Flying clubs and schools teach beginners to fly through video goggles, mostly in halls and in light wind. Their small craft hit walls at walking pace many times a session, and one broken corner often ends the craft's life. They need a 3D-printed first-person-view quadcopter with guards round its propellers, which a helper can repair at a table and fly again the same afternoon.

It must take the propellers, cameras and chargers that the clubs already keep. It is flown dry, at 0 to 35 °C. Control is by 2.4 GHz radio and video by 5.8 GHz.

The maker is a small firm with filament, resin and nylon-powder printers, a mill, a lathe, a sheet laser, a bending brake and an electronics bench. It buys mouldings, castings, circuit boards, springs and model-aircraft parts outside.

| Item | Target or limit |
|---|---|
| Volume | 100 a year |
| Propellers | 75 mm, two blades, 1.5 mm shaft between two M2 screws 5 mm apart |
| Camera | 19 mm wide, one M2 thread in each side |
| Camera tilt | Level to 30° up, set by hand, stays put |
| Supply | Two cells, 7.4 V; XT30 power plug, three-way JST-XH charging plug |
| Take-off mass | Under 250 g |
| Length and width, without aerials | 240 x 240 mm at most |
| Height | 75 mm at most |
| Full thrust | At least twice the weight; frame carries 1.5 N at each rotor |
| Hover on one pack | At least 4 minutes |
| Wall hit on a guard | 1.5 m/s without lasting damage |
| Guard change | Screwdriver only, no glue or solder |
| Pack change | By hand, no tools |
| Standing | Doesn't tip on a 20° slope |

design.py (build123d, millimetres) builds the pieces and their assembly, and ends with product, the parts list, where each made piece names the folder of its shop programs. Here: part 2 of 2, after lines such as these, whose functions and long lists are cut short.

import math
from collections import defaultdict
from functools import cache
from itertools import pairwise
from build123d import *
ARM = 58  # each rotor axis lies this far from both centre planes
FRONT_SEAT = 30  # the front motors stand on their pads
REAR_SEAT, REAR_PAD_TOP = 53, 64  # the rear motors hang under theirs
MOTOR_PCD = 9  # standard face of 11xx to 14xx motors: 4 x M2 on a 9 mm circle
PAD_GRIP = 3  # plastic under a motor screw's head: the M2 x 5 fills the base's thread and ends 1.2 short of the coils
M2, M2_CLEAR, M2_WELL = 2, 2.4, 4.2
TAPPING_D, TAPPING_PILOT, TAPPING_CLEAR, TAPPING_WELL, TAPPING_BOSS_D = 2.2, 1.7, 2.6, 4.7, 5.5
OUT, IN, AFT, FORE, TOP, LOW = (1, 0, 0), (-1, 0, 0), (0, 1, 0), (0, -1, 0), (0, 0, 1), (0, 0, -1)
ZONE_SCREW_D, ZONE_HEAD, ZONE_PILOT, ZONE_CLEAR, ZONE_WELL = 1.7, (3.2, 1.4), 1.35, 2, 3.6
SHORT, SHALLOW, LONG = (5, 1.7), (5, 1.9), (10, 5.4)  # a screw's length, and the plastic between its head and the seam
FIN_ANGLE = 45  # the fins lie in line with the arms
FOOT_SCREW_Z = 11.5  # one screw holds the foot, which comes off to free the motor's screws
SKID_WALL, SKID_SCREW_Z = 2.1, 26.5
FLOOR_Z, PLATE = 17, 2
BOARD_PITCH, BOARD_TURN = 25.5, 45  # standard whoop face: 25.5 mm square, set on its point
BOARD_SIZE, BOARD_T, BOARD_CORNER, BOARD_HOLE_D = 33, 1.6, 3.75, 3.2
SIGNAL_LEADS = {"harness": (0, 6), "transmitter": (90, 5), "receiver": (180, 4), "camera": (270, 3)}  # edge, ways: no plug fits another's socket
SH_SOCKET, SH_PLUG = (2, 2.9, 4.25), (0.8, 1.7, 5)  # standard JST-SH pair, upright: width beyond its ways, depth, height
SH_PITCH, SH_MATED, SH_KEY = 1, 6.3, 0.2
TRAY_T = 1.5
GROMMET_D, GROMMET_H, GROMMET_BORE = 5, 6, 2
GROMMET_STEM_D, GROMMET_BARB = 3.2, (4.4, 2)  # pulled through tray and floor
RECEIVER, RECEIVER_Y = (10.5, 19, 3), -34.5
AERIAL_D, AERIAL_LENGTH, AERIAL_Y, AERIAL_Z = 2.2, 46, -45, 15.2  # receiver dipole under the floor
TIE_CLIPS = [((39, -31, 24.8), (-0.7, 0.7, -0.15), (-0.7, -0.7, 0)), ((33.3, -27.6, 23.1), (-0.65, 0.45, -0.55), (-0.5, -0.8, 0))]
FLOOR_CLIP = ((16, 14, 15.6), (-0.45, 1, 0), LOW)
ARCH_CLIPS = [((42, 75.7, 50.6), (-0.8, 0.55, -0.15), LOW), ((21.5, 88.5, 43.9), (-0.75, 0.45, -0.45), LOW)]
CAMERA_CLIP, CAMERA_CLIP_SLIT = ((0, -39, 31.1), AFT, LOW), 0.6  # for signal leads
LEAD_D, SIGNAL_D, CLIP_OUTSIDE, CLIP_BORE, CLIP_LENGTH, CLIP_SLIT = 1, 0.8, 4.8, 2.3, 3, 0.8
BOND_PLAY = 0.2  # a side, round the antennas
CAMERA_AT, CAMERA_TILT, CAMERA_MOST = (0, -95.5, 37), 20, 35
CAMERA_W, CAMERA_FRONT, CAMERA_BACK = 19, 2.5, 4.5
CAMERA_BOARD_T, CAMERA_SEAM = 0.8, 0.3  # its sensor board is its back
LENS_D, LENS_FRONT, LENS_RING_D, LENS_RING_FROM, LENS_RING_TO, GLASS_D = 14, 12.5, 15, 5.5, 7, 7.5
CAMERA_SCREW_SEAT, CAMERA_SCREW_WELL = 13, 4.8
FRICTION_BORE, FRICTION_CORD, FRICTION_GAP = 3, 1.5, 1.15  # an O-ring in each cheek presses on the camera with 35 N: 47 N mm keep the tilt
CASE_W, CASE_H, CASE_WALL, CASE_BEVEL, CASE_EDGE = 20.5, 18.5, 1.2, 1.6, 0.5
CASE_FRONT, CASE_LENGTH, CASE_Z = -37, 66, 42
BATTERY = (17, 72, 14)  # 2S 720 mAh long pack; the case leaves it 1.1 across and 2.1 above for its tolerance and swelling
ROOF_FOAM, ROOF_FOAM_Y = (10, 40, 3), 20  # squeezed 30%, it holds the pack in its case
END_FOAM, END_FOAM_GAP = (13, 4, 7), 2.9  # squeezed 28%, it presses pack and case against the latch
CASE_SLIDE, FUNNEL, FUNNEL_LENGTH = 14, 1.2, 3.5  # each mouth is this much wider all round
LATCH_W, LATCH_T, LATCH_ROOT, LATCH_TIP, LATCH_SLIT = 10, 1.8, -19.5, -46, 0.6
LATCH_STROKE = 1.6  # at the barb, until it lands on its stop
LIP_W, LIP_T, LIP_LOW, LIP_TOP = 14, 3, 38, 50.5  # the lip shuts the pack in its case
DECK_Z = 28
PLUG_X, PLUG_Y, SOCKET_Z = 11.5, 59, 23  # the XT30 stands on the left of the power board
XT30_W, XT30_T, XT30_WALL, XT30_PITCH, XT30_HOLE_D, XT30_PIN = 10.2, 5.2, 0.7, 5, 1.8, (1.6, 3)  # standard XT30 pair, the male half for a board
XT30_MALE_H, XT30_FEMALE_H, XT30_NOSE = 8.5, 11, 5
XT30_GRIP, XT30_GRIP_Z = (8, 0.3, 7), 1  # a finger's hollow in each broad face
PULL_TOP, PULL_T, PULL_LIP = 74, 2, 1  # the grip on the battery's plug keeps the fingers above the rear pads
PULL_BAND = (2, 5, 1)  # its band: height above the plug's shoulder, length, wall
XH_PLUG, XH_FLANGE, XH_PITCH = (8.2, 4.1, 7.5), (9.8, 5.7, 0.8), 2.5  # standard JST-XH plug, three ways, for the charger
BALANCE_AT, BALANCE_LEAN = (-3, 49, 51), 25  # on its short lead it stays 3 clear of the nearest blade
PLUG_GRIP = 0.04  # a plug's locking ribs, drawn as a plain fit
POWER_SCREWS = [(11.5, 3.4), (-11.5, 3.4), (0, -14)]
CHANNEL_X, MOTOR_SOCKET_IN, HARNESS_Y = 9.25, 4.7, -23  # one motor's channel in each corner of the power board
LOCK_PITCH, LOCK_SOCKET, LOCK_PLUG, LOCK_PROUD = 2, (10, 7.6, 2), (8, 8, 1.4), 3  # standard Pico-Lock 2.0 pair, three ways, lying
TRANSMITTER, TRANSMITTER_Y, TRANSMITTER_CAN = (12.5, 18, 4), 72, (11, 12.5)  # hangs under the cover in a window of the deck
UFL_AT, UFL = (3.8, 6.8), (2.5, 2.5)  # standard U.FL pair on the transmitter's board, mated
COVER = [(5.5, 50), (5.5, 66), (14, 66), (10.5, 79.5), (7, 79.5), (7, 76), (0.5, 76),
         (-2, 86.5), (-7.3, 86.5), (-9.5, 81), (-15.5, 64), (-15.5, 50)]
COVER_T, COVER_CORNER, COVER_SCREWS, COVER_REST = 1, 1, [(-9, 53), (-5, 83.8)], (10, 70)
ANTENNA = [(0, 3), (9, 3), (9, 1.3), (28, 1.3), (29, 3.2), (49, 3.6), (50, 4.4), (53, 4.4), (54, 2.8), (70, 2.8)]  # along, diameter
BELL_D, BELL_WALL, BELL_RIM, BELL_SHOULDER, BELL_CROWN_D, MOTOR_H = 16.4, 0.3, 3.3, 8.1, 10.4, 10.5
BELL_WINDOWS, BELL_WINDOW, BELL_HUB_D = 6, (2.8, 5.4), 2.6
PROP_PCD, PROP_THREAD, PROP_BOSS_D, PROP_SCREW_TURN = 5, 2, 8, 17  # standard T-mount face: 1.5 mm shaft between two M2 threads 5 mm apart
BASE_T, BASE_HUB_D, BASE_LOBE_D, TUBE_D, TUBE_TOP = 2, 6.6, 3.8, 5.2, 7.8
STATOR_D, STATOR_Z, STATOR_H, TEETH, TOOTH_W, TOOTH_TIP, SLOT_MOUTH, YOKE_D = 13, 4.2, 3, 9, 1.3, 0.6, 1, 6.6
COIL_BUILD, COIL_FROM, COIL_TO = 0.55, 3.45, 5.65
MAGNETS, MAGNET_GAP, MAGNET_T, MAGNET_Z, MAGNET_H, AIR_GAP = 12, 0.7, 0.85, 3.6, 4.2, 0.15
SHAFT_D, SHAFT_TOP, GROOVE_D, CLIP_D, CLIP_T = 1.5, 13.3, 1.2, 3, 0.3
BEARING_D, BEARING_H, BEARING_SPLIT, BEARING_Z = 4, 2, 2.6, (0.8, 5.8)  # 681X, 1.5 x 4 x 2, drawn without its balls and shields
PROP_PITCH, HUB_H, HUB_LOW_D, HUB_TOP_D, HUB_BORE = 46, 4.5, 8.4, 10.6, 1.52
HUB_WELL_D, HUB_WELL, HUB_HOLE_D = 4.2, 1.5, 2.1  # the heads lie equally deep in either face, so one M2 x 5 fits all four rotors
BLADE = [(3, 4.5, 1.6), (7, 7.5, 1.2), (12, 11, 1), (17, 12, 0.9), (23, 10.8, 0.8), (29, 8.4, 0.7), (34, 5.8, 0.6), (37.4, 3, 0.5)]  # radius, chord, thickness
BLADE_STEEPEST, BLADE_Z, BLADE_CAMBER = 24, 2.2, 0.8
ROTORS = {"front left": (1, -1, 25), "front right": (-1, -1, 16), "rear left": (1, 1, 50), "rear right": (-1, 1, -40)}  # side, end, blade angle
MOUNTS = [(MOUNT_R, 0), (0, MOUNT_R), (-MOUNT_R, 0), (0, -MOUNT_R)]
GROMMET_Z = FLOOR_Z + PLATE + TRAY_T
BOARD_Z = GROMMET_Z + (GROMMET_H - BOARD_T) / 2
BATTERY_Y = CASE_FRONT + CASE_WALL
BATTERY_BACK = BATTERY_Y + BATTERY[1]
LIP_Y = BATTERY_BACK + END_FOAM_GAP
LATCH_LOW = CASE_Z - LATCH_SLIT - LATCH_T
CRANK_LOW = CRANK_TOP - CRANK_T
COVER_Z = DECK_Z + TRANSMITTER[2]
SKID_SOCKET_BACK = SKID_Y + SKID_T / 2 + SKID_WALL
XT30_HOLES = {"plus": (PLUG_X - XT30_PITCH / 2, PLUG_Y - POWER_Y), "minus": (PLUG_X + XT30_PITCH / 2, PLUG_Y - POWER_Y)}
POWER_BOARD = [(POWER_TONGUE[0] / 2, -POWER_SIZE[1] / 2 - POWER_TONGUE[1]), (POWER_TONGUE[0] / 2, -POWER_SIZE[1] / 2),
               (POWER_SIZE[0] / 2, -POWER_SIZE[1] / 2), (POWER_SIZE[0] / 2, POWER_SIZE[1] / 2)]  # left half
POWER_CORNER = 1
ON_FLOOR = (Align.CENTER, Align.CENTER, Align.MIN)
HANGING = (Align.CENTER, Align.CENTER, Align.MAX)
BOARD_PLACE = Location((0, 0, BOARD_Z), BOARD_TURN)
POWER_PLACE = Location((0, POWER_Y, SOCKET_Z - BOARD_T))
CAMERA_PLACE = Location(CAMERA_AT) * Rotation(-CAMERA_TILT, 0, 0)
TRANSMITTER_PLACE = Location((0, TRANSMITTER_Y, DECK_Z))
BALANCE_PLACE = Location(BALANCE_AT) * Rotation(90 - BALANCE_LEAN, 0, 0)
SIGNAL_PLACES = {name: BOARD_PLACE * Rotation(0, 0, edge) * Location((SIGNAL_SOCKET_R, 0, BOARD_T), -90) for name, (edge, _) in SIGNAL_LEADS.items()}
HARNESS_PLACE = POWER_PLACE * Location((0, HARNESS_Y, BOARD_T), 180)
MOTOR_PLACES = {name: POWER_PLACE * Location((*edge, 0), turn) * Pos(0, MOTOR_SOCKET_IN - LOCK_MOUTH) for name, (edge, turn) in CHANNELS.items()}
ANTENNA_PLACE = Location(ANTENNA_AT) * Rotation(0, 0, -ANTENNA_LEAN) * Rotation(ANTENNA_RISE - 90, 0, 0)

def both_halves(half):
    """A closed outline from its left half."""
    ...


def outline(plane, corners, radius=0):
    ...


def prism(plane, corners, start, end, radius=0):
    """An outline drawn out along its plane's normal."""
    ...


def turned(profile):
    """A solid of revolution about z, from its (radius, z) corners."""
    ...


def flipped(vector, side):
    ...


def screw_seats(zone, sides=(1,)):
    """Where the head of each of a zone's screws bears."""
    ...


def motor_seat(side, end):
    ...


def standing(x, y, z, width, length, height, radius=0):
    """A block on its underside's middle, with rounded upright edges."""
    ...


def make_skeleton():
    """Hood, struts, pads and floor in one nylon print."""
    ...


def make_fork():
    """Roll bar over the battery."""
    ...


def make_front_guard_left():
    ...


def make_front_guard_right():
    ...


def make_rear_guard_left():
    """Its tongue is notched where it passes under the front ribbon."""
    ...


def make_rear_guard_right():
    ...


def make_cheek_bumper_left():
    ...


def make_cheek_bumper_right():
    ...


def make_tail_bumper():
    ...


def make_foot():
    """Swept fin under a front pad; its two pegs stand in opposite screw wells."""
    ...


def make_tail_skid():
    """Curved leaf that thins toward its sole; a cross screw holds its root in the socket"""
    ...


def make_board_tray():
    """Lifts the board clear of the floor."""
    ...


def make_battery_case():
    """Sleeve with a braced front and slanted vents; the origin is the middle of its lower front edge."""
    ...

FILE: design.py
def make_plug_grip():
    """Bonded round the battery's XT30, behind its leads; the origin is the plug's."""
    low, height, wall = PULL_BAND
    face, top = XT30_T / 2 + BOND_PLAY, PULL_TOP - SOCKET_Z - XT30_MALE_H
    back = face + PULL_T
    side = [(face, low + 1), (back, low + 1), (back, top - 3 * PULL_LIP), (back + PULL_LIP, top - 2 * PULL_LIP), (back + PULL_LIP, top),
            (face - PULL_LIP, top), (face - PULL_LIP, top - 2 * PULL_LIP), (face, top - 3 * PULL_LIP)]
    with BuildPart() as grip:
        add(prism(Plane.YZ, side, -XT30_W / 2, XT30_W / 2))
        chamfer(grip.edges().group_by(Axis.Z)[-1], 0.4)
        add(standing(0, (PULL_T - wall) / 2, low, XT30_W + 2 * (BOND_PLAY + wall), 2 * face + PULL_T + wall, height, 1))
        add(standing(0, 0, low - 1, XT30_W + 2 * BOND_PLAY, 2 * face, height + 2, 1), mode=Mode.SUBTRACT)
    return grip.part


def make_transmitter_cover():
    """Aluminium heat sink on the transmitter's can, open over the antenna's plug and clear of the fingers at the XT30."""
    with BuildPart() as cover:
        extrude(outline(Plane.XY, COVER, COVER_CORNER), amount=COVER_T, dir=TOP)
        with Locations(*COVER_SCREWS):
            Cylinder(TAPPING_CLEAR / 2, 3 * COVER_T, mode=Mode.SUBTRACT)
    return cover.part


# ================================================================ boards
def make_flight_board():
    """Flight controller with its on-screen display, bare."""
    with BuildPart() as board:
        with BuildSketch():
            RectangleRounded(BOARD_SIZE, BOARD_SIZE, BOARD_CORNER)
            with GridLocations(BOARD_PITCH, BOARD_PITCH, 2, 2):
                Circle(BOARD_HOLE_D / 2, mode=Mode.SUBTRACT)
        extrude(amount=BOARD_T)
    return board.part


def make_power_board():
    """Four-channel speed controller with the XT30 and the fuse; three screws take the push of plugging in. Bare"""
    with BuildPart() as board:
        extrude(outline(Plane.XY, both_halves(POWER_BOARD), POWER_CORNER), amount=BOARD_T, dir=TOP)
        for holes, d in ((XT30_HOLES.values(), XT30_HOLE_D), (POWER_SCREWS, TAPPING_CLEAR)):
            with Locations(*holes):
                Cylinder(d / 2, 3 * BOARD_T, mode=Mode.SUBTRACT)
    return board.part


# ================================================================ bought: motor
def ring(outer, inner, low, high):
    with BuildPart() as part:
        with BuildSketch(Plane.XY.offset(low)):
            Circle(outer / 2)
            Circle(inner / 2, mode=Mode.SUBTRACT)
        extrude(amount=high - low)
    return part.part


def make_motor_base():
    with BuildPart() as base:
        with BuildSketch():
            Circle(BASE_HUB_D / 2)
            for turn in (0, 90):
                SlotOverall(MOTOR_PCD + BASE_LOBE_D, BASE_LOBE_D, rotation=turn)
            with PolarLocations(MOTOR_PCD / 2, 4):
                Circle(M2 / 2, mode=Mode.SUBTRACT)
        extrude(amount=BASE_T)
        Cylinder(TUBE_D / 2 + 0.4, STATOR_Z, align=ON_FLOOR)  # the stator sits on this shoulder
        Cylinder(TUBE_D / 2, TUBE_TOP, align=ON_FLOOR)
        Cylinder(BEARING_D / 2 - 0.4, TUBE_TOP, align=ON_FLOOR, mode=Mode.SUBTRACT)
        Cylinder(BEARING_D / 2, BEARING_Z[0] + BEARING_H, align=ON_FLOOR, mode=Mode.SUBTRACT)
        with Locations((0, 0, BEARING_Z[1])):
            Cylinder(BEARING_D / 2, BEARING_H, align=ON_FLOOR, mode=Mode.SUBTRACT)
    return base.part


def make_stator_core():
    with BuildPart() as core:
        with BuildSketch(Plane.XY.offset(STATOR_Z)):
            Circle(STATOR_D / 2)
            Circle(STATOR_D / 2 - TOOTH_TIP, mode=Mode.SUBTRACT)
            with PolarLocations(STATOR_D / 2, TEETH, 180 / TEETH):
                Rectangle(3 * TOOTH_TIP, SLOT_MOUTH, mode=Mode.SUBTRACT)
            with PolarLocations(0, TEETH):
                Rectangle(STATOR_D / 2 - TOOTH_TIP / 2, TOOTH_W, align=(Align.MIN, Align.CENTER))
            Circle(YOKE_D / 2)
            Circle(TUBE_D / 2, mode=Mode.SUBTRACT)
        extrude(amount=STATOR_H)
    return core.part


def make_stator_winding():
    """Nine coils, three to a phase, and the ring of wire that links them."""
    with BuildPart() as winding:
        for k in range(TEETH):
            with BuildSketch(Plane(Location((0, 0, STATOR_Z + STATOR_H / 2), 360 * k / TEETH) * Plane.YZ.offset(COIL_FROM).location)):
                RectangleRounded(TOOTH_W + 2 * COIL_BUILD, STATOR_H + 3 * COIL_BUILD, COIL_BUILD)
                Rectangle(TOOTH_W, STATOR_H, mode=Mode.SUBTRACT)
            extrude(amount=COIL_TO - COIL_FROM)
        add(ring(2 * COIL_FROM + 1.4, 2 * COIL_FROM + 0.4, STATOR_Z - 1, STATOR_Z - 0.4))
    return winding.part


def make_bearing_outer_ring():
    return ring(BEARING_D, BEARING_SPLIT + 0.1, 0, BEARING_H)


def make_bearing_inner_ring():
    return ring(BEARING_SPLIT, SHAFT_D, 0, BEARING_H)


def make_motor_bell():
    outer, crown, boss, hub = BELL_D / 2, BELL_CROWN_D / 2, PROP_BOSS_D / 2, BELL_HUB_D / 2
    roof = MOTOR_H - 1
    with BuildPart() as bell:
        add(turned([(SHAFT_D / 2, MOTOR_H), (crown, MOTOR_H), (outer, BELL_SHOULDER), (outer, BELL_RIM), (outer - BELL_WALL, BELL_RIM),
                    (outer - BELL_WALL, MAGNET_Z + MAGNET_H), (outer - 3 * BELL_WALL, MAGNET_Z + MAGNET_H), (crown, roof), (boss, roof),
                    (boss, MOTOR_H - PROP_THREAD), (hub, MOTOR_H - PROP_THREAD), (BEARING_SPLIT / 2 - 0.2, TUBE_TOP), (SHAFT_D / 2, TUBE_TOP)]))
        with BuildSketch(Plane.XY.offset(BELL_SHOULDER + 0.1)):
            with PolarLocations((outer + crown) / 2 - 0.3, BELL_WINDOWS):
                RectangleRounded(*BELL_WINDOW, 1)
        extrude(amount=MOTOR_H, mode=Mode.SUBTRACT)
        with PolarLocations(PROP_PCD / 2, 2, PROP_SCREW_TURN):
            Cylinder(M2 / 2, MOTOR_H, align=ON_FLOOR, mode=Mode.SUBTRACT)
    return bell.part


def make_magnet_ring():
    """Steel ring with its twelve magnet arcs, drawn as one"""
    inner = STATOR_D / 2 + AIR_GAP
    with BuildPart() as magnets:
        add(ring(BELL_D - 2 * BELL_WALL, 2 * inner, MAGNET_Z, MAGNET_Z + MAGNET_H))
        with PolarLocations(inner, MAGNETS):
            Box(2 * MAGNET_T, MAGNET_GAP, 2 * MOTOR_H, mode=Mode.SUBTRACT)
    return magnets.part


def make_motor_shaft():
    with BuildPart() as shaft:
        with Locations((0, 0, 0.1)):
            Cylinder(SHAFT_D / 2, SHAFT_TOP - 0.1, align=ON_FLOOR)
        chamfer(shaft.edges().group_by(Axis.Z)[-1], 0.2)
        add(ring(CLIP_D, GROOVE_D, BEARING_Z[0] - CLIP_T, BEARING_Z[0]), mode=Mode.SUBTRACT)
    return shaft.part


def make_shaft_clip():
    with BuildPart() as clip:
        add(ring(BEARING_SPLIT, GROOVE_D, 0, CLIP_T))
        Box(CLIP_D, GROOVE_D - 0.3, 3 * CLIP_T, align=(Align.MIN, Align.CENTER, Align.CENTER), mode=Mode.SUBTRACT)
    return clip.part


# ================================================================ bought: propellers, camera, electrics, screws
@cache
def make_propeller_ccw():
    """Two twisted blades on a T-mount hub; thrust is toward +z."""
    with BuildPart() as blade:
        for radius, chord, thickness in BLADE:
            pitch = min(BLADE_STEEPEST, math.degrees(math.atan(PROP_PITCH / (2 * math.pi * radius))))
            with BuildSketch(Plane(Location((radius, 0, BLADE_Z), (pitch, 0, 0)) * Plane.YZ.location)):
                with BuildLine():
                    ThreePointArc((-chord / 2, 0), (0, thickness * BLADE_CAMBER), (chord / 2, 0))
                    ThreePointArc((chord / 2, 0), (0, thickness * (BLADE_CAMBER - 1)), (-chord / 2, 0))
                make_face()
        loft()
    with BuildPart() as propeller:
        Cone(HUB_LOW_D / 2, HUB_TOP_D / 2, HUB_H, align=ON_FLOOR)
        fillet(propeller.edges().group_by(Axis.Z)[-1], 0.4)
        with PolarLocations(0, 2):
            add(blade.part)
        Cylinder(HUB_BORE / 2, 3 * HUB_H, mode=Mode.SUBTRACT)
        with PolarLocations(PROP_PCD / 2, 2):
            Cylinder(HUB_HOLE_D / 2, 3 * HUB_H, mode=Mode.SUBTRACT)
            with Locations((0, 0, 0), (0, 0, HUB_H)):
                Cylinder(HUB_WELL_D / 2, 2 * HUB_WELL, mode=Mode.SUBTRACT)
    return propeller.part


def make_propeller_cw():
    return make_propeller_ccw().mirror(Plane.XZ)


def make_camera():
    """The origin is on its tilt axis, and it looks along -y."""
    with BuildPart() as camera:
        with BuildSketch(Plane.XZ.offset(CAMERA_FRONT)):
            RectangleRounded(CAMERA_W, CAMERA_W, 1)
        with BuildSketch(Plane.XZ.offset(LENS_RING_FROM)):
            RectangleRounded(LENS_D - 1, LENS_D - 1, 5)
        loft()
        with BuildSketch(Plane.XZ.offset(CAMERA_FRONT)):
            RectangleRounded(CAMERA_W, CAMERA_W, 1)
        extrude(amount=-CAMERA_FRONT - CAMERA_BACK)
        with BuildSketch(Plane.XZ.offset(CAMERA_BOARD_T - CAMERA_BACK)):
            Rectangle(2 * CAMERA_W, 2 * CAMERA_W)
            RectangleRounded(CAMERA_W - 2 * CAMERA_SEAM, CAMERA_W - 2 * CAMERA_SEAM, 1, mode=Mode.SUBTRACT)
        extrude(amount=CAMERA_SEAM, mode=Mode.SUBTRACT)
        with BuildSketch(Plane.XZ.offset(LENS_RING_FROM)):  # knurled lock ring
            Circle(LENS_RING_D / 2)
            with PolarLocations(LENS_RING_D / 2, 30):
                Circle(0.4, mode=Mode.SUBTRACT)
        extrude(amount=LENS_RING_TO - LENS_RING_FROM)
        with Locations(Rotation(90, 0, 0)):
            add(turned([(0, LENS_RING_TO), (LENS_D / 2 - 1, LENS_RING_TO), (LENS_D / 2, LENS_RING_TO + 0.8), (LENS_D / 2, LENS_FRONT - 0.4),
                        (LENS_D / 2 - 0.4, LENS_FRONT), (GLASS_D / 2 + 0.6, LENS_FRONT), (GLASS_D / 2, LENS_FRONT - 0.6),
                        (GLASS_D / 2, LENS_FRONT - 2), (0, LENS_FRONT - 2)]))
        add(standing(0, CAMERA_BACK + 1.5, 2, 8, 3, 3.5))  # keyed socket
        for side in (1, -1):
            with Locations(Location((side * CAMERA_W / 2, 0, 0), (0, 90 * side, 0))):
                Cylinder(M2 / 2, 3, align=HANGING, mode=Mode.SUBTRACT)
    return camera.part


def make_camera_lens():
    with BuildPart() as lens:
        with BuildSketch(Plane.XY):
            with BuildLine():
                Polyline((0, -LENS_FRONT), (0, 2 - LENS_FRONT), (GLASS_D / 2, 2 - LENS_FRONT), (GLASS_D / 2, 1.2 - LENS_FRONT))
                TangentArc((0, -LENS_FRONT), (GLASS_D / 2, 1.2 - LENS_FRONT), tangent=OUT)
            make_face()
        revolve(axis=Axis.Y)
    return lens.part


def make_grommet():
    """Hollow silicone damper without a core: its coned ends fold in as they are pulled through the board and the floor."""
    waist, floor = (GROMMET_H - BOARD_T) / 2, -TRAY_T - PLATE
    outer, neck, stem, bore = GROMMET_D / 2, BOARD_HOLE_D / 2, GROMMET_STEM_D / 2, GROMMET_BORE / 2
    barb, tip = GROMMET_BARB[0] / 2, floor - GROMMET_BARB[1]
    return turned([(bore, tip), (stem - 0.2, tip), (barb, floor - 0.5), (barb, floor), (stem, floor), (stem, 0), (outer, 0), (outer, waist), (neck, waist),
                   (neck, GROMMET_H - waist), (outer, GROMMET_H - waist), (outer, GROMMET_H - 1.1), (neck, GROMMET_H), (bore, GROMMET_H)])


def make_friction_ring():
    with BuildPart() as o_ring:
        Torus((FRICTION_BORE + FRICTION_CORD) / 2, FRICTION_CORD / 2)
    return o_ring.part


def make_roof_foam():
    with BuildPart() as foam:
        Box(*ROOF_FOAM, align=(Align.CENTER, Align.MIN, Align.MAX))
    return foam.part


def make_end_foam():
    with BuildPart() as foam:
        Box(*END_FOAM, align=(Align.CENTER, Align.MAX, Align.MAX))
    return foam.part


def make_battery():
    with BuildPart() as pack:
        Box(*BATTERY, align=(Align.CENTER, Align.MIN, Align.MIN))
        fillet(pack.edges(), 1.5)
    return pack.part


def make_power_socket():
    """XT30, the craft's half: a shroud round two pins, whose tails go through the board."""
    with BuildPart() as socket:
        add(standing(0, 0, 0, XT30_W, XT30_T, XT30_MALE_H, 1))
        add(standing(0, 0, XT30_MALE_H - XT30_NOSE, XT30_W - 2 * XT30_WALL, XT30_T - 2 * XT30_WALL, XT30_NOSE, 1), mode=Mode.SUBTRACT)
        with Locations((0, 0, XT30_MALE_H - XT30_NOSE)), GridLocations(XT30_PITCH, 0, 2, 1):
            Cylinder(1, XT30_NOSE - 0.5, align=ON_FLOOR)
        with GridLocations(XT30_PITCH, 0, 2, 1):
            Cylinder(XT30_PIN[0] / 2, XT30_PIN[1], align=HANGING)
    return socket.part


def make_battery_plug():
    """XT30, the battery's half; z = 0 is its shoulder."""
    with BuildPart() as plug:
        add(standing(0, 0, 0, XT30_W, XT30_T, XT30_FEMALE_H, 1))
        chamfer(plug.edges().group_by(Axis.Z)[-1], 0.4)
        add(standing(0, 0, -XT30_NOSE, XT30_W - 2 * XT30_WALL, XT30_T - 2 * XT30_WALL, XT30_NOSE, 1))
        with GridLocations(XT30_PITCH, 0, 2, 1):
            Cylinder(0.98, XT30_NOSE, align=HANGING, mode=Mode.SUBTRACT)
        with Locations((0, 0, XT30_GRIP_Z)), GridLocations(0, XT30_T - XT30_GRIP[1], 1, 2):
            Box(*XT30_GRIP, align=ON_FLOOR, mode=Mode.SUBTRACT)
    return plug.part


def make_signal_socket(ways):
    """JST-SH; its opening lies off the middle, so that the plug goes in one way round."""
    with BuildPart() as socket:
        Box(ways * SH_PITCH + SH_SOCKET[0], *SH_SOCKET[1:], align=ON_FLOOR)
        with Locations((0, SH_KEY, SH_MATED)):
            Box(ways * SH_PITCH + SH_PLUG[0], SH_PLUG[1] - PLUG_GRIP, SH_PLUG[2], align=HANGING, mode=Mode.SUBTRACT)
    return socket.part


def make_signal_plug(ways):
    """The origin is its socket's."""
    with BuildPart() as plug:
        with Locations((0, SH_KEY, SH_MATED)):
            Box(ways * SH_PITCH + SH_PLUG[0], *SH_PLUG[1:], align=HANGING)
            Box(ways * SH_PITCH + SH_SOCKET[0], SH_PLUG[1], 1, align=HANGING)  # lugs for the fingernails
    return plug.part


def make_motor_socket():
    """Pico-Lock; it hangs under z = 0 with its mouth at y = 0, facing -y."""
    with BuildPart() as socket:
        Box(*LOCK_SOCKET, align=(Align.CENTER, Align.MIN, Align.MAX))
        with Locations((0, -LOCK_PROUD, -LOCK_SOCKET[2] / 2)):
            Box(*LOCK_PLUG[:2], LOCK_PLUG[2] - PLUG_GRIP, align=(Align.CENTER, Align.MIN, Align.CENTER), mode=Mode.SUBTRACT)
    return socket.part


def make_motor_plug():
    """The origin is its socket's."""
    with BuildPart() as plug:
        with Locations((0, -LOCK_PROUD, -LOCK_SOCKET[2] / 2)):
            Box(*LOCK_PLUG, align=(Align.CENTER, Align.MIN, Align.CENTER))
    return plug.part


def make_balance_plug():
    """z = 0 is the face from which its leads leave."""
    with BuildPart() as plug:
        Box(*XH_PLUG, align=HANGING)
        Box(*XH_FLANGE, align=HANGING)
    return plug.part


def make_video_transmitter():
    """Board, screening can and the antenna's plug."""
    width, length, height = TRANSMITTER
    with BuildPart() as module:
        add(standing(0, 0, 0, width, length, height / 2, 0.5))
        add(standing(0, (TRANSMITTER_CAN[1] - length) / 2 + 0.5, height / 2, *TRANSMITTER_CAN, height / 2, 0.5))
        with Locations((*UFL_AT, height / 2)):
            Cylinder(UFL[0] / 2, UFL[1], align=ON_FLOOR)
    return module.part


def make_receiver():
    """Board and screening can."""
    width, length, height = RECEIVER
    with BuildPart() as module:
        add(standing(0, 0, 0, width, length, height / 2, 0.5))
        add(standing(0, 0, height / 2, width - 3, length - 3, height / 2, 0.5))
    return module.part


def make_video_antenna():
    return turned([(0, 0), *[(d / 2, along) for along, d in ANTENNA], (0, ANTENNA[-1][0])])


def make_receiver_antenna():
    with BuildPart() as dipole:
        Cylinder(AERIAL_D / 2, AERIAL_LENGTH, align=ON_FLOOR)
        fillet(dipole.edges().filter_by(GeomType.CIRCLE), 0.6)
    return dipole.part


def make_cap_screw(length):
    """ISO 4762, M2."""
    with BuildPart() as screw:
        Cylinder(1.9, 2, align=ON_FLOOR)
        chamfer(screw.edges().group_by(Axis.Z)[-1], 0.15)
        Cylinder(M2 / 2, length, align=HANGING)
        with BuildSketch(Plane.XY.offset(2)):
            RegularPolygon(0.75, 6, major_radius=False)
        extrude(amount=-1.1, mode=Mode.SUBTRACT)
    return screw.part


def make_pan_screw(d, length, head_d, head_h):
    with BuildPart() as screw:
        Cylinder(head_d / 2, head_h, align=ON_FLOOR)
        fillet(screw.edges().group_by(Axis.Z)[-1], head_h * 0.55)
        Cylinder(d / 2, length, align=HANGING)
        with BuildSketch(Plane.XY.offset(head_h)):
            for turn in (0, 90):
                Rectangle(d, d / 4, rotation=turn)
        extrude(amount=-head_h * 0.6, mode=Mode.SUBTRACT)
    return screw.part


# ================================================================ wiring
def wire(d, finish, path, leave=None, arrive=LOW, start="frame"):
    """A lead through the given points; it leaves its first point on the body named."""
    points = [Vector(p) for p in path]
    runs = [b - a for a, b in pairwise(points)]
    ways = [Vector(leave or runs[0]), *[a / a.length ** 2 + b / b.length ** 2 for a, b in pairwise(runs)], Vector(arrive)]
    return {"d": d, "finish": finish, "through": [[start if k == 0 else "frame", [round(v, 2) for v in p], [round(v, 3) for v in way.normalized()]]
                                                  for k, (p, way) in enumerate(zip(points, ways))]}


def pins(place, ways, pitch):
    """Where the leads leave a plug."""
    return [(place * pin).position for pin in GridLocations(pitch, 0, ways, 1)]


def signal_pins(place, ways):
    return pins(place * Pos(0, SH_KEY, SH_MATED), ways, SH_PITCH)


def clipped(clip):
    """The straight run through a clip."""
    at, axis, _ = clip
    return [tuple(Vector(at) + Vector(axis).normalized() * along) for along in (-CLIP_LENGTH / 2, CLIP_LENGTH / 2)]


def bundled(route, k, count, radius):
    """The k-th of several leads that run side by side along a route."""
    points = [Vector(p) for p in route]
    for p, before, after in zip(points, points[:1] + points, points[1:] + points[-1:]):
        along = (after - before).normalized()
        wide = along.cross(Vector(TOP)).normalized()
        turn = 2 * math.pi * k / count
        yield p + (wide * math.cos(turn) + wide.cross(along) * math.sin(turn)) * radius


TRIO = LEAD_D / math.sqrt(3)  # three leads that touch lie this far from their middle
PHASE_ROUTES = {  # left side, from the motor's base to the power board
    -1: [(55.5, -55.5, 31.2), (50.5, -52, 31.2), (45.8, -46, 28), (43.5, -38, 25.6), *clipped(TIE_CLIPS[0]), *clipped(TIE_CLIPS[1]), (29.8, -23, 18),
         (26, -11, 15.2), (23, 0, 14.6), *clipped(FLOOR_CLIP), (11.5, 24, 15.7), (CHANNEL_X, 32, 19.4)],
    1: [(55.5, 60.5, 51.8), (51, 67, 51.6), *clipped(ARCH_CLIPS[0]), (32, 82.5, 48), *clipped(ARCH_CLIPS[1]), (16.5, 93, 37.5), (13, 96.5, 29), (10.5, 94.5, 22.5),
        (CHANNEL_X, 89.5, 20.4)],
}
CAMERA_ROUTE = [(0, -78, 35), (0, -64, 29), (0, -47, 30.6), *clipped(CAMERA_CLIP), (1, -30, 31), (5, -21, 32.8), (8.2, -13.8, 35.2)]
RECEIVER_ROUTE = [(-1.5, -25, 27), (-5, -20, 33), (-8, -13.5, 35)]
TRANSMITTER_ROUTE = [(-2, 60, 25.4), (-5.5, 50, 25.6), (-8.5, 40, 26.5), (-10, 24, 32), (-9.8, 14, 35)]
HARNESS_ROUTE = [(8, 14.5, 35.3), (4, 24, 34), (1, 34, 33.8)]
SIGNAL_COLOURS = ["red silicone", "black silicone", "yellow silicone", "white silicone", "green silicone", "blue silicone"]
RECEIVER_COLOURS = ["red silicone", "yellow silicone", "white silicone", "black silicone"]  # 5 V, its output, its input, ground


def cables():
    out = []
    for name, (side, end, _) in ROTORS.items():
        route = [flipped(point, side) for point in PHASE_ROUTES[end]]
        ends = pins(MOTOR_PLACES[name] * Pos(0, -LOCK_PROUD, -LOCK_SOCKET[2] / 2), 3, LOCK_PITCH)
        out += [wire(LEAD_D, "black silicone", [*bundled(route, k, 3, TRIO), pin], arrive=(0, -end, 0)) for k, pin in enumerate(ends)]
    plug_top = SOCKET_Z + XT30_MALE_H + XT30_FEMALE_H
    for pole, colour in (("plus", "red silicone"), ("minus", "black silicone")):
        x = XT30_HOLES[pole][0]
        out.append(wire(3, colour, [(x - PLUG_X + 3, BATTERY_BACK, 54.5), (x - 2.5, 47.5, 55.7), (x - 0.5, 55.7, 51.7), (x, PLUG_Y, plug_top)], leave=(0.6, 1, 0.2)))
    for k, (colour, pin) in enumerate(zip(("black silicone", "yellow silicone", "red silicone"), pins(BALANCE_PLACE, 3, XH_PITCH))):
        out.append(wire(LEAD_D, colour, [(BALANCE_AT[0] + (k - 1) * 1.1, BATTERY_BACK, 53.5), pin], leave=AFT, arrive=-Plane(BALANCE_PLACE).z_dir))
    ends = {name: signal_pins(place, SIGNAL_LEADS[name][1]) for name, place in SIGNAL_PLACES.items()}
    for k, (colour, start, pin) in enumerate(zip(SIGNAL_COLOURS, ends["harness"], signal_pins(HARNESS_PLACE, len(ends["harness"])))):
        out.append(wire(SIGNAL_D, colour, [start, *bundled(HARNESS_ROUTE, k, 6, SIGNAL_D), pin], leave=TOP))
    for k, colour in enumerate(SIGNAL_COLOURS[:3]):
        socket = (CAMERA_PLACE * Pos((1 - k) * 1.25, CAMERA_BACK + 3, 3.75)).position
        out.append(wire(SIGNAL_D, colour, [socket, *bundled(CAMERA_ROUTE, k, 3, TRIO), ends["camera"][k]], start="camera"))
    for k, colour in enumerate(SIGNAL_COLOURS[:4]):
        start = ((k - 1.5) * SH_PITCH, RECEIVER_Y + RECEIVER[1] / 2 - 0.7, FLOOR_Z + PLATE + RECEIVER[2] / 2)
        out.append(wire(SIGNAL_D, RECEIVER_COLOURS[k], [start, *bundled(RECEIVER_ROUTE, k, 4, 0.6), ends["receiver"][k]]))
        start = ((k - 1.5) * SH_PITCH, TRANSMITTER_Y - TRANSMITTER[1] / 2 + 3, DECK_Z)
        out.append(wire(SIGNAL_D, colour, [start, *bundled(TRANSMITTER_ROUTE, k, 4, 0.6), ends["transmitter"][k]]))
    whip = Plane(ANTENNA_PLACE)
    socket = (TRANSMITTER_PLACE * Pos(*UFL_AT, TRANSMITTER[2] / 2 + UFL[1] - 0.7)).position
    out.append(wire(1.1, "black rubber", [socket + (0, UFL[0] / 2, 0), socket + (0.3, 7.5, 2.5), whip.origin + whip.z_dir * 0.5], leave=AFT, arrive=whip.z_dir))
    nose, tip = RECEIVER_Y - RECEIVER[1] / 2, AERIAL_Y - AERIAL_LENGTH / 2
    out.append(wire(1.1, "black rubber", [(0, nose + 1.5, 21.3), (0, tip + 10, 23), (0, tip, 25.2), (0, tip - 3.5, 23.7), (0, tip - 5, 20.2),
                                          (0, tip - 3.5, 16.7), (0, tip, AERIAL_Z)], arrive=AFT))
    return out


if __name__ == "__main__":
    seats = [motor_seat(side, end) for side, end, _ in ROTORS.values()]
    bells = [seat * Rotation(0, 0, -end * angle - PROP_SCREW_TURN) for seat, (_, end, angle) in zip(seats, ROTORS.values())]
    prop_holes = PolarLocations(PROP_PCD / 2, 2, PROP_SCREW_TURN).locations
    hubs = [Location((side * ARM, end * ARM, FRONT_SEAT + MOTOR_H if end < 0 else REAR_SEAT - MOTOR_H - HUB_H), angle) for side, end, angle in ROTORS.values()]
    bearings = [seat * Pos(0, 0, z) for seat in seats for z in BEARING_Z]
    screws = [seat * hole * Location((0, 0, -PAD_GRIP), (180, 0, 0)) for seat, count in zip(seats, (4, 4, 2, 2)) for hole in PolarLocations(MOTOR_PCD / 2, count)]
    cheeks = [Location(CAMERA_AT, (0, 90 * side, 0)) for side in (1, -1)]
    zone_seats, leg_seats = screw_seats("front", (1, -1)) + screw_seats("rear", (1, -1)) + screw_seats("stem"), screw_seats("leg", (1, -1))
    harness_places, ways = (SIGNAL_PLACES["harness"], HARNESS_PLACE), {name: count for name, (_, count) in SIGNAL_LEADS.items()}
    base, core, winding, bell, magnets = make_motor_base(), make_stator_core(), make_stator_winding(), make_motor_bell(), make_magnet_ring()
    outer_ring, inner_ring, shaft, clip = make_bearing_outer_ring(), make_bearing_inner_ring(), make_motor_shaft(), make_shaft_clip()
    foot, grommet, clockwise, anticlockwise = make_foot(), make_grommet(), make_propeller_cw(), make_propeller_ccw()
    motor_screw, camera_screw, propeller_screw, o_ring = make_cap_screw(5), make_cap_screw(6), make_pan_screw(M2, 5, 4, 1.6), make_friction_ring()
    short_screw, foot_screw = (make_pan_screw(TAPPING_D, length, 4.2, 1.8) for length in (6.5, 9.5))
    zone_screw, leg_screw = (make_pan_screw(ZONE_SCREW_D, length, *ZONE_HEAD) for length, _ in (SHORT, LONG))
    motor_socket, motor_plug = make_motor_socket(), make_motor_plug()
    harness_socket, harness_plug = make_signal_socket(ways["harness"]), make_signal_plug(ways["harness"])
    assembly = Compound(children=[
        Location() * make_skeleton(),  # Skeleton-1
        Location() * make_fork(),  # Fork-1
        Location() * make_front_guard_left(),  # Front guard left-1
        Location() * make_front_guard_right(),  # Front guard right-1
        Location() * make_rear_guard_left(),  # Rear guard left-1
        Location() * make_rear_guard_right(),  # Rear guard right-1
        Location() * make_cheek_bumper_left(),  # Cheek bumper left-1
        Location() * make_cheek_bumper_right(),  # Cheek bumper right-1
        Location() * make_tail_bumper(),  # Tail bumper-1
        *[place * zone_screw for place in zone_seats],  # Zone screw
        *[place * leg_screw for place in leg_seats],  # Leg screw
        Location() * make_tail_skid(),  # Tail skid-1
        Location((0, SKID_SOCKET_BACK, SKID_SCREW_Z), (-90, 0, 0)) * short_screw,  # Skid screw-1
        *[Location((side * ARM, -ARM, 0), 90 - side * (90 - FIN_ANGLE)) * foot for side in (1, -1)],  # Foot

        *[Location((side * ARM, -ARM, FOOT_SCREW_Z), (180, 0, 0)) * foot_screw for side in (1, -1)],  # Foot screw
        Location((0, 0, FLOOR_Z + PLATE)) * make_board_tray(),  # Board tray-1
        BOARD_PLACE * make_flight_board(),  # Flight board-1
        *[Location((x, y, GROMMET_Z)) * grommet for x, y in MOUNTS],  # Grommet
        *[place * harness_socket for place in harness_places],  # Harness socket
        *[place * harness_plug for place in harness_places],  # Harness plug
        SIGNAL_PLACES["transmitter"] * make_signal_socket(ways["transmitter"]),  # Transmitter socket-1
        SIGNAL_PLACES["transmitter"] * make_signal_plug(ways["transmitter"]),  # Transmitter plug-1
        SIGNAL_PLACES["receiver"] * make_signal_socket(ways["receiver"]),  # Receiver socket-1
        SIGNAL_PLACES["receiver"] * make_signal_plug(ways["receiver"]),  # Receiver plug-1
        SIGNAL_PLACES["camera"] * make_signal_socket(ways["camera"]),  # Camera socket-1
        SIGNAL_PLACES["camera"] * make_signal_plug(ways["camera"]),  # Camera plug-1
        *[place * motor_socket for place in MOTOR_PLACES.values()],  # Motor socket
        *[place * motor_plug for place in MOTOR_PLACES.values()],  # Motor plug
        *[seat * base for seat in seats],  # Motor base
        *[seat * core for seat in seats],  # Stator core
        *[seat * winding for seat in seats],  # Stator winding
        *[place * outer_ring for place in bearings],  # Bearing outer ring
        *[place * inner_ring for place in bearings],  # Bearing inner ring
        *[place * bell for place in bells],  # Motor bell
        *[place * magnets for place in bells],  # Magnet ring
        *[seat * shaft for seat in seats],  # Motor shaft
        *[seat * Pos(0, 0, BEARING_Z[0] - CLIP_T) * clip for seat in seats],  # Shaft clip
        *[place * motor_screw for place in screws],  # Motor screw
        *[hubs[k] * clockwise for k in (0, 3)],  # Propeller CW
        *[hubs[k] * anticlockwise for k in (1, 2)],  # Propeller CCW
        *[place * hole * Pos(0, 0, MOTOR_H + HUB_H - HUB_WELL) * propeller_screw for place in bells[:2] for hole in prop_holes],  # Front propeller screw
        *[place * hole * Pos(0, 0, MOTOR_H + HUB_H - HUB_WELL) * propeller_screw for place in bells[2:] for hole in prop_holes],  # Rear propeller screw
        CAMERA_PLACE * make_camera(),  # Camera-1
        CAMERA_PLACE * make_camera_lens(),  # Camera lens-1
        *[place * Pos(0, 0, (CAMERA_W + FRICTION_GAP) / 2) * o_ring for place in cheeks],  # Friction ring
        *[place * Pos(0, 0, CAMERA_SCREW_SEAT) * camera_screw for place in cheeks],  # Camera screw
        Location((0, RECEIVER_Y, FLOOR_Z + PLATE)) * make_receiver(),  # Receiver-1
        Location((0, AERIAL_Y + AERIAL_LENGTH / 2, AERIAL_Z), (90, 0, 0)) * make_receiver_antenna(),  # Receiver antenna-1
        TRANSMITTER_PLACE * make_video_transmitter(),  # Video transmitter-1
        Location((0, 0, COVER_Z)) * make_transmitter_cover(),  # Transmitter cover-1
        *[Location((x, y, COVER_Z + COVER_T)) * short_screw for x, y in COVER_SCREWS],  # Cover screw
        ANTENNA_PLACE * make_video_antenna(),  # Video antenna-1
        POWER_PLACE * make_power_board(),  # Power board-1
        Location((PLUG_X, PLUG_Y, SOCKET_Z)) * make_power_socket(),  # Power socket-1
        *[POWER_PLACE * Location((x, y, 0), (180, 0, 0)) * short_screw for x, y in POWER_SCREWS],  # Power board screw
        Location((0, CASE_FRONT, CASE_Z)) * make_battery_case(),  # Battery case-1
        Location((0, BATTERY_Y, CASE_Z + CASE_WALL)) * make_battery(),  # Battery-1
        Location((0, CASE_FRONT + ROOF_FOAM_Y, CASE_Z + CASE_H - CASE_WALL)) * make_roof_foam(),  # Roof foam-1
        Location((0, LIP_Y, LIP_TOP)) * make_end_foam(),  # End foam-1
        Location((PLUG_X, PLUG_Y, SOCKET_Z + XT30_MALE_H)) * make_battery_plug(),  # Battery plug-1
        Location((PLUG_X, PLUG_Y, SOCKET_Z + XT30_MALE_H)) * make_plug_grip(),  # Plug grip-1
        BALANCE_PLACE * make_balance_plug(),  # Balance plug-1
    ])

    MOTOR = "brushless outrunner motor 1303, 6000 KV, 2S, 6 A peak, shaft 1.5"
    CAMERA = "micro FPV camera 19 mm, 1200 TVL, 5 V 0.6 W"
    BLUE, WHITE = "#5aa5e6 plastic", "#f0f0f0 plastic"
    TORQUE_PER_AMP = 60 / (2 * math.pi * 6000)  # N m
    tapped = lambda start, end: {"male": False, "d": M2, "pitch": 0.4, "from": list(start), "to": list(end)}
    motor_part = lambda material, finish, grams: {"bought": MOTOR, "material": material, "finish": finish, "grams": grams}
    printed = lambda name, material, finish: {name: {"folder": name.lower().replace(" ", "_"), "material": material, "finish": finish}}
    copies = lambda name, numbers: [f"{name}-{k}" for k in numbers]
    propellers = ["Propeller CW-1", "Propeller CCW-1", "Propeller CCW-2", "Propeller CW-2"]
    propeller_screws = [copies(f"{end} propeller screw", pair) for end in ("Front", "Rear") for pair in ((1, 2), (3, 4))]
    turning = lambda k: [f"{name}-{k}" for name in ("Motor bell", "Magnet ring", "Motor shaft", "Shaft clip")] + copies("Bearing inner ring", (2 * k - 1, 2 * k))
    fixed = lambda k: [f"{name}-{k}" for name in ("Motor base", "Stator core", "Stator winding")] + copies("Bearing outer ring", (2 * k - 1, 2 * k))
    bonded = ["Tail bumper-1", "Cheek bumper left-1", "Cheek bumper right-1"]
    locked = [*zip(copies("Motor screw", range(1, 13)), copies("Motor base", [1] * 4 + [2] * 4 + [3] * 2 + [4] * 2)),
              *[(screw, f"Motor bell-{k}") for k, pair in enumerate(propeller_screws, 1) for screw in pair],
              *zip(copies("Camera screw", (1, 2)), copies("Camera", (1, 1)))]
    flight_leads, motor_sockets, motor_plugs = [name.capitalize() for name in SIGNAL_LEADS], copies("Motor socket", range(1, 5)), copies("Motor plug", range(1, 5))
    flight_sockets, flight_plugs = ([f"{name} {half}-1" for name in flight_leads] for half in ("socket", "plug"))
    power_sockets = ["Power socket-1", "Harness socket-2", *motor_sockets]
    mated = zip([*flight_plugs, "Battery plug-1", "Harness plug-2", *motor_plugs], flight_sockets + power_sockets)
    connector = lambda name, grams: {"bought": name, "material": "PA6", "finish": "black plastic", "grams": grams}
    spin = lambda turns: {f"{name} rotor": 360 * turns * side * end for name, (side, end, _) in ROTORS.items()}

    product = {
        "name": "Printed FPV quadcopter",
        "yearly": 100,
        "balances": True,
        "pieces": {
            **printed("Skeleton", "PA12", "#3c3c3e plastic"),
            **printed("Fork", "PA12", "#e8501e plastic"),  # dyed
            **{key: entry for name in ("Front guard left", "Front guard right", "Rear guard left", "Rear guard right", "Foot")
               for key, entry in printed(name, "PA12", BLUE).items()},
            **{key: entry for name in ("Cheek bumper left", "Cheek bumper right", "Tail bumper", "Board tray") for key, entry in printed(name, "PETG", BLUE).items()},
            **printed("Tail skid", "PA12", "#3c3c3e plastic"),
            **printed("Plug grip", "PA12", "#e8501e plastic"),  # dyed
            **printed("Battery case", "ASA", WHITE),
            "Transmitter cover": {"folder": "transmitter_cover", "material": "aluminium 5052-H32", "finish": "anodised aluminium"},
            "Flight board": {"folder": "flight_board", "material": "FR4", "finish": "black plastic"},
            "Power board": {"folder": "power_board", "material": "FR4", "finish": "black plastic"},
            "Motor base": {**motor_part("aluminium 7075", "#8a2a62 paint", 0.6),
                           "threads": [tapped(hole.position, hole.position + Vector(0, 0, BASE_T)) for hole in PolarLocations(MOTOR_PCD / 2, 4)]},
            "Stator core": motor_part("silicon steel", "steel", 1.4),
            "Stator winding": motor_part("enamelled copper", "copper", 1.0),
            "Bearing outer ring": motor_part("bearing steel", "steel", 0.1),
            "Bearing inner ring": motor_part("bearing steel", "steel", 0.05),
            "Motor bell": {**motor_part("aluminium 7075", "#12808a paint", 0.7),
                           "threads": [tapped(*((hole * Pos(0, 0, MOTOR_H - depth)).position for depth in (0, PROP_THREAD))) for hole in prop_holes]},
            "Magnet ring": motor_part("neodymium arcs in a steel ring", "blackened steel", 1.7),
            "Motor shaft": motor_part("stainless steel", "steel", 0.2),
            "Shaft clip": motor_part("spring steel", "blackened steel", 0.01),
            "Propeller CW": {"bought": "propeller 75 mm, two blades, clockwise, T-mount 1.5", "material": "PC", "finish": "#55525c plastic", "grams": 1.1},
            "Propeller CCW": {"bought": "propeller 75 mm, two blades, anticlockwise, T-mount 1.5", "material": "PC", "finish": "#55525c plastic", "grams": 1.1},
            "Camera": {"bought": CAMERA, "material": "ABS", "finish": "#232327 plastic", "grams": 5.6,  # its threads are brass inserts
                       "threads": [tapped((side * CAMERA_W / 2, 0, 0), (side * (CAMERA_W / 2 - 3), 0, 0)) for side in (1, -1)]},
            "Camera lens": {"bought": CAMERA, "material": "glass", "finish": "clear", "grams": 0.3},
            "Grommet": {"bought": "push-in silicone damper 5 x 6, hollow, for 3.2 holes", "material": "silicone", "finish": "red silicone", "grams": 0.14},
            "Receiver": {"bought": "radio receiver 2.4 GHz, 5 V 0.3 W", "material": "FR4", "finish": "black plastic", "grams": 0.7},
            "Receiver antenna": {"bought": "sleeve dipole antenna 2.4 GHz", "material": "PVC", "finish": "black plastic", "grams": 0.5},
            "Video transmitter": {"bought": "video transmitter 5.8 GHz, 25 to 200 mW, 5 V 1.5 W", "material": "FR4", "finish": "black plastic", "grams": 1.5},
            "Video antenna": {"bought": "whip dipole antenna 5.8 GHz on coax", "material": "PVC", "finish": "black plastic", "grams": 1.2},
            "Battery": {"bought": "lithium polymer pack 2S 7.4 V 720 mAh 80C with balance lead", "material": "pouch cells", "finish": "#38383c plastic", "grams": 37},
            "Battery plug": {"bought": "XT30 female plug, 15 A, 30 A peak", "material": "PA6", "finish": "#f0a028 plastic", "grams": 1.0},
            "Power socket": {"bought": "XT30 male plug for a board, upright, 15 A, 30 A peak", "material": "PA6", "finish": "#f0a028 plastic", "grams": 0.8},
            **{f"{name.capitalize()} {half}": connector(f"JST-SH {half}, {count} ways, 1 A", 0.02 * count) for name, count in ways.items() for half in ("socket", "plug")},
            **{f"Motor {half}": connector(f"Pico-Lock 2.0 {half}, three ways, 6 A", 0.15) for half in ("socket", "plug")},
            "Roof foam": {"bought": "self-adhesive foam strip 10 x 40 x 3", "material": "foam", "finish": "black foam", "grams": 0.15},
            "End foam": {"bought": "self-adhesive foam pad 13 x 7 x 4", "material": "foam", "finish": "black foam", "grams": 0.05},
            "Balance plug": {"bought": "JST-XH plug, three ways", "material": "PA6", "finish": WHITE, "grams": 0.3},
            "Motor screw": {"bought": "ISO4762 M2x5", "finish": "blackened steel"},
            "Front propeller screw": {"bought": "ISO7045 M2x5", "finish": "blackened steel"},
            "Rear propeller screw": {"bought": "ISO7045 M2x5", "finish": "blackened steel"},
            "Camera screw": {"bought": "ISO4762 M2x6", "finish": "blackened steel"},
            "Friction ring": {"bought": "ORING 3x1.5", "material": "rubber NBR", "finish": "black rubber"},
            "Zone screw": {"bought": "TAPPING 1.7x5", "finish": "blackened steel"},
            "Leg screw": {"bought": "TAPPING 1.7x10", "finish": "blackened steel"},
            "Skid screw": {"bought": "TAPPING 2.2x6.5", "finish": "blackened steel"},
            "Cover screw": {"bought": "TAPPING 2.2x6.5", "finish": "blackened steel"},
            "Power board screw": {"bought": "TAPPING 2.2x6.5", "finish": "blackened steel"},
            "Foot screw": {"bought": "TAPPING 2.2x9.5", "finish": "blackened steel"},
        },
        "bodies": {
            "frame": ["Skeleton-1"],
            **{f"{name} rotor": turning(k) + [propellers[k - 1]] + propeller_screws[k - 1] for k, name in enumerate(ROTORS, 1)},
            "camera": ["Camera-1", "Camera lens-1", "Camera screw-1", "Camera screw-2"],
        },
        "joins": [
            *[[zone, "Skeleton-1", "glue"] for zone in bonded],
            *[[copy, "Skeleton-1", "glue"] for copy in ("Video antenna-1", "Receiver antenna-1")],  # a dab of silicone adhesive, cut free to change them
            ["Receiver-1", "Skeleton-1", "glue"],  # double-sided tape, not drawn
            ["Video transmitter-1", "Transmitter cover-1", "glue"],  # heat-conducting tape, not drawn
            ["Roof foam-1", "Battery case-1", "glue"],
            ["End foam-1", "Skeleton-1", "glue"],
            ["Plug grip-1", "Battery plug-1", "glue"],  # toughened epoxy, which also fills the plug's hollows
            *[[copy, panel, "snap"] for copy in copies("Grommet", range(1, 5)) for panel in ("Flight board-1", "Skeleton-1")],
            *[[copy, "Flight board-1", "solder"] for copy in flight_sockets],
            *[[copy, "Power board-1", "solder"] for copy in power_sockets],
            *[[screw, thread, "glue"] for screw, thread in locked],  # a dry locking patch on the thread, which a driver undoes
            ["Battery case-1", "Skeleton-1", "snap"],  # slides back on its hooks and lugs until the latch rises in front of it
            *[[plug, socket, "press"] for plug, socket in mated],  # plugged by hand and held by sprung contacts
        ],
        "joints": [
            *[{"name": f"{name} rotor", "type": "hinge", "on": "frame", "moves": f"{name} rotor", "at": list(seat.position), "axis": [0, 0, 1]}
              for name, seat in zip(ROTORS, seats)],
            {"name": "camera tilt", "type": "hinge", "on": "frame", "moves": "camera", "at": list(CAMERA_AT), "axis": [-1, 0, 0],
             "range": [-CAMERA_TILT, CAMERA_MOST - CAMERA_TILT], "holds_by": ["Friction ring-1", "Camera-1"]},
        ],
        "stops": [{"joint": "camera tilt", "at": at, "between": ["Camera-1", "Skeleton-1"]} for at in (-CAMERA_TILT, CAMERA_MOST - CAMERA_TILT)],
        "limbs": [{"name": "battery latch", "of": "Skeleton-1", "at": [0, LATCH_ROOT, LATCH_LOW + LATCH_T / 2], "axis": [1, 0, 0],
                   "box": [[-(LATCH_W + LATCH_SLIT) / 2, LATCH_TIP - 0.5, CRANK_LOW - LATCH_SLIT / 2], [(LATCH_W + LATCH_SLIT) / 2, LATCH_ROOT, CASE_Z]],
                   "range": [0, round(math.degrees(math.atan2(LATCH_STROKE, LATCH_ROOT - CASE_FRONT)), 1)]}],
        # Direct drive, 3 A for good. It hovers at 20,000 rpm on 2.6 A a motor; full throttle on a fresh pack is 6 A and 1.45 N.
        "drives": [{"joint": f"{name} rotor", "by": [f"Stator core-{k}", f"Magnet ring-{k}"], "rated": round(3 * TORQUE_PER_AMP, 4),
                    "peak": round(6 * TORQUE_PER_AMP, 4), "speed": 30000 * 6, "brake": False} for k, name in enumerate(ROTORS, 1)],
        # Rails: VBAT, 7.4 V (8.4 V full), 25 A peak, from the pack through the XT30 pair and the power board's 30 A fuse to its four channels;
        #        0.5 A of it goes on through the six-way harness to the flight board, beside the four motor signals.
        #        +5 V, 2 A, from the flight board's step-down converter: camera 0.12 A, video transmitter 0.3 A, receiver 0.06 A, buzzer 0.1 A.
        #        +3.3 V, 0.3 A, from the flight board's regulator: processor, gyro and display chip. On the bench, USB feeds these and the receiver.
        # Motors: each has its own sensorless channel of six MOSFETs on the power board, and three 26 AWG leads with a locking plug.
        #         There are no brakes or encoders; the channels brake electrically and report speed.
        # Camera: 5 V, ground, video. Video transmitter: 5 V, ground, video, control; it sends 25 mW until the craft is armed.
        # Pack: the processor reads its voltage, shows it in the goggles, warns there and by the buzzer at 7 V and won't arm below 6.6 V.
        #       As flight packs are, it is sold without a cut-off and is charged off the craft, where its balance plug is used.
        # Stop: the radio's disarm switch or a lost link stops the four motor signals, and every bridge turns off; pulling the XT30 cuts all power.
        # Nothing is soldered in the frame: every lead comes with its keyed plug and is pressed into open clips.
        "cables": cables(),
        "order": [
            {"put": ["Skeleton-1"]},
            {"put": ["Front guard left-1", "Front guard right-1"], "from": LOW, "travel": 30},
            {"put": ["Rear guard left-1", "Rear guard right-1"], "from": AFT, "travel": 130},
            {"put": ["Fork-1"], "path": [[0, 0, 4], [0, 30, 11], [0, 0, 45]]},
            *[{"put": [f"{name}-{k}"], "from": list(Plane(place).z_dir), "travel": 20}
              for name, places in (("Zone screw", zone_seats), ("Leg screw", leg_seats)) for k, place in enumerate(places, 1)],
            {"put": ["Cheek bumper left-1", "Cheek bumper right-1"], "from": FORE, "travel": 30},
            {"put": ["Tail bumper-1"], "from": AFT, "travel": 30},
            {"put": ["End foam-1"], "path": [[0, -15, 0], [0, 0, 30]]},
            {"put": ["Receiver-1"], "path": [[0, 0, 4], [0, 37, 0], [0, 0, 60]]},
            {"put": ["Receiver antenna-1"], "from": FORE, "travel": 110},
            {"put": ["Board tray-1"], "path": [[0, 0, 5], [0, 4.5, 0], [130, 0, 0]]},
            {"group": "stack", "steps": [{"put": ["Flight board-1"]}, {"put": flight_sockets, "from": TOP, "travel": 10},
                                         {"put": copies("Grommet", range(1, 5)), "from": LOW, "travel": 15}]},
            {"put": ["@stack"], "turn": {"at": [0, 0, BOARD_Z], "axis": TOP, "angle": BOARD_TURN},  # turned square to the frame, it passes under the fork
             "path": [[0, 0.75, 8], [0, 0, 16], [0, -25.25, 0], [0, 0, 50]]},  # the dampers' soft stems fold aside until they find their holes
            {"put": flight_plugs, "from": TOP, "travel": 50},
            {"group": "power", "steps": [{"put": ["Power board-1"]}, {"put": power_sockets[:2], "from": TOP, "travel": 15},
                                         {"put": motor_sockets, "from": LOW, "travel": 10}, {"put": ["Harness plug-2"], "from": TOP, "travel": 15}]},
            {"put": ["@power"], "from": LOW, "travel": 40},
            {"put": copies("Power board screw", range(1, 4)), "from": LOW, "travel": 35},
            {"group": "video", "steps": [{"put": ["Transmitter cover-1"]}, {"put": ["Video transmitter-1"], "from": LOW, "travel": 10}]},
            {"put": ["@video"], "path": [[0, 0, 9], [130, 0, 0]]},
            {"put": ["Cover screw-1", "Cover screw-2"], "from": TOP, "travel": 40},
            {"put": ["Video antenna-1"], "from": list(Plane(ANTENNA_PLACE).z_dir), "travel": 25},
            *[{"put": [f"Friction ring-{k}"], "path": [[-5 * side, 0, 0], [0, -30, 0]]} for k, side in ((1, 1), (2, -1))],
            {"put": ["Camera-1", "Camera lens-1"], "from": [0, -1, 1.1], "travel": 45},
            *[{"put": [f"Camera screw-{k}"], "path": [[12 * side, 0, 0], [0, -30, 0]]} for k, side in ((1, 1), (2, -1))],
            *[{"put": fixed(k) + turning(k), "from": TOP if k < 3 else LOW, "travel": 50} for k in range(1, 5)],
            {"put": copies("Motor screw", range(1, 9)), "from": LOW, "travel": 35},
            {"put": copies("Motor screw", range(9, 13)), "from": TOP, "travel": 25},
            *[{"put": [plug], "path": [[0, 6 * end, 0], [0, 0, -25]]} for plug, (_, end, _) in zip(motor_plugs, ROTORS.values())],
            {"put": ["Foot-1", "Foot-2", "Tail skid-1"], "from": LOW, "travel": 35},
            {"put": ["Skid screw-1"], "from": AFT, "travel": 25},
            {"put": ["Foot screw-1", "Foot screw-2"], "from": LOW, "travel": 25},
            {"group": "pack", "steps": [{"put": ["Battery case-1"]}, {"put": ["Roof foam-1"], "path": [[0, 0, -5], [0, 60, 0]]},
                                        {"put": ["Battery-1"], "from": AFT, "travel": 75}]},
            {"put": ["@pack"], "path": [[0, -CASE_SLIDE, 0], [0, 0, 40]]},
            {"group": "plug", "steps": [{"put": ["Battery plug-1"]}, {"put": ["Plug grip-1"], "from": LOW, "travel": 20}]},
            {"put": ["@plug"], "from": TOP, "travel": 45},
            {"put": ["Balance plug-1"], "path": [[-14, 0, 0], [0, 0, 30]]},
            *[{"put": [propeller], "path": [[0, 0, -5 * end], [100 * side, 0, 0]]} for propeller, (side, end, _) in zip(propellers, ROTORS.values())],
            *[{"put": pair, "from": [0, 0, -end], "travel": 45} for pair, (_, end, _) in zip(propeller_screws, ROTORS.values())],
        ],
        "show": [
            {"move": {"camera tilt": -CAMERA_TILT}, "seconds": 0.6},
            {"move": {"camera tilt": CAMERA_MOST - CAMERA_TILT}, "seconds": 0.8},
            {"move": {**spin(1), "camera tilt": 0}, "seconds": 1.2},
            {"move": spin(11), "seconds": 3.6, "steady": True},
        ],
        "spec": {
            "grams": 210,
            "volts": 7.4,
            "loads": [{"on": f"Motor base-{k}", "newtons": 1.5, "way": TOP, "at": list(seat.position)} for k, seat in enumerate(seats, 1)],  # full thrust
        },
    }
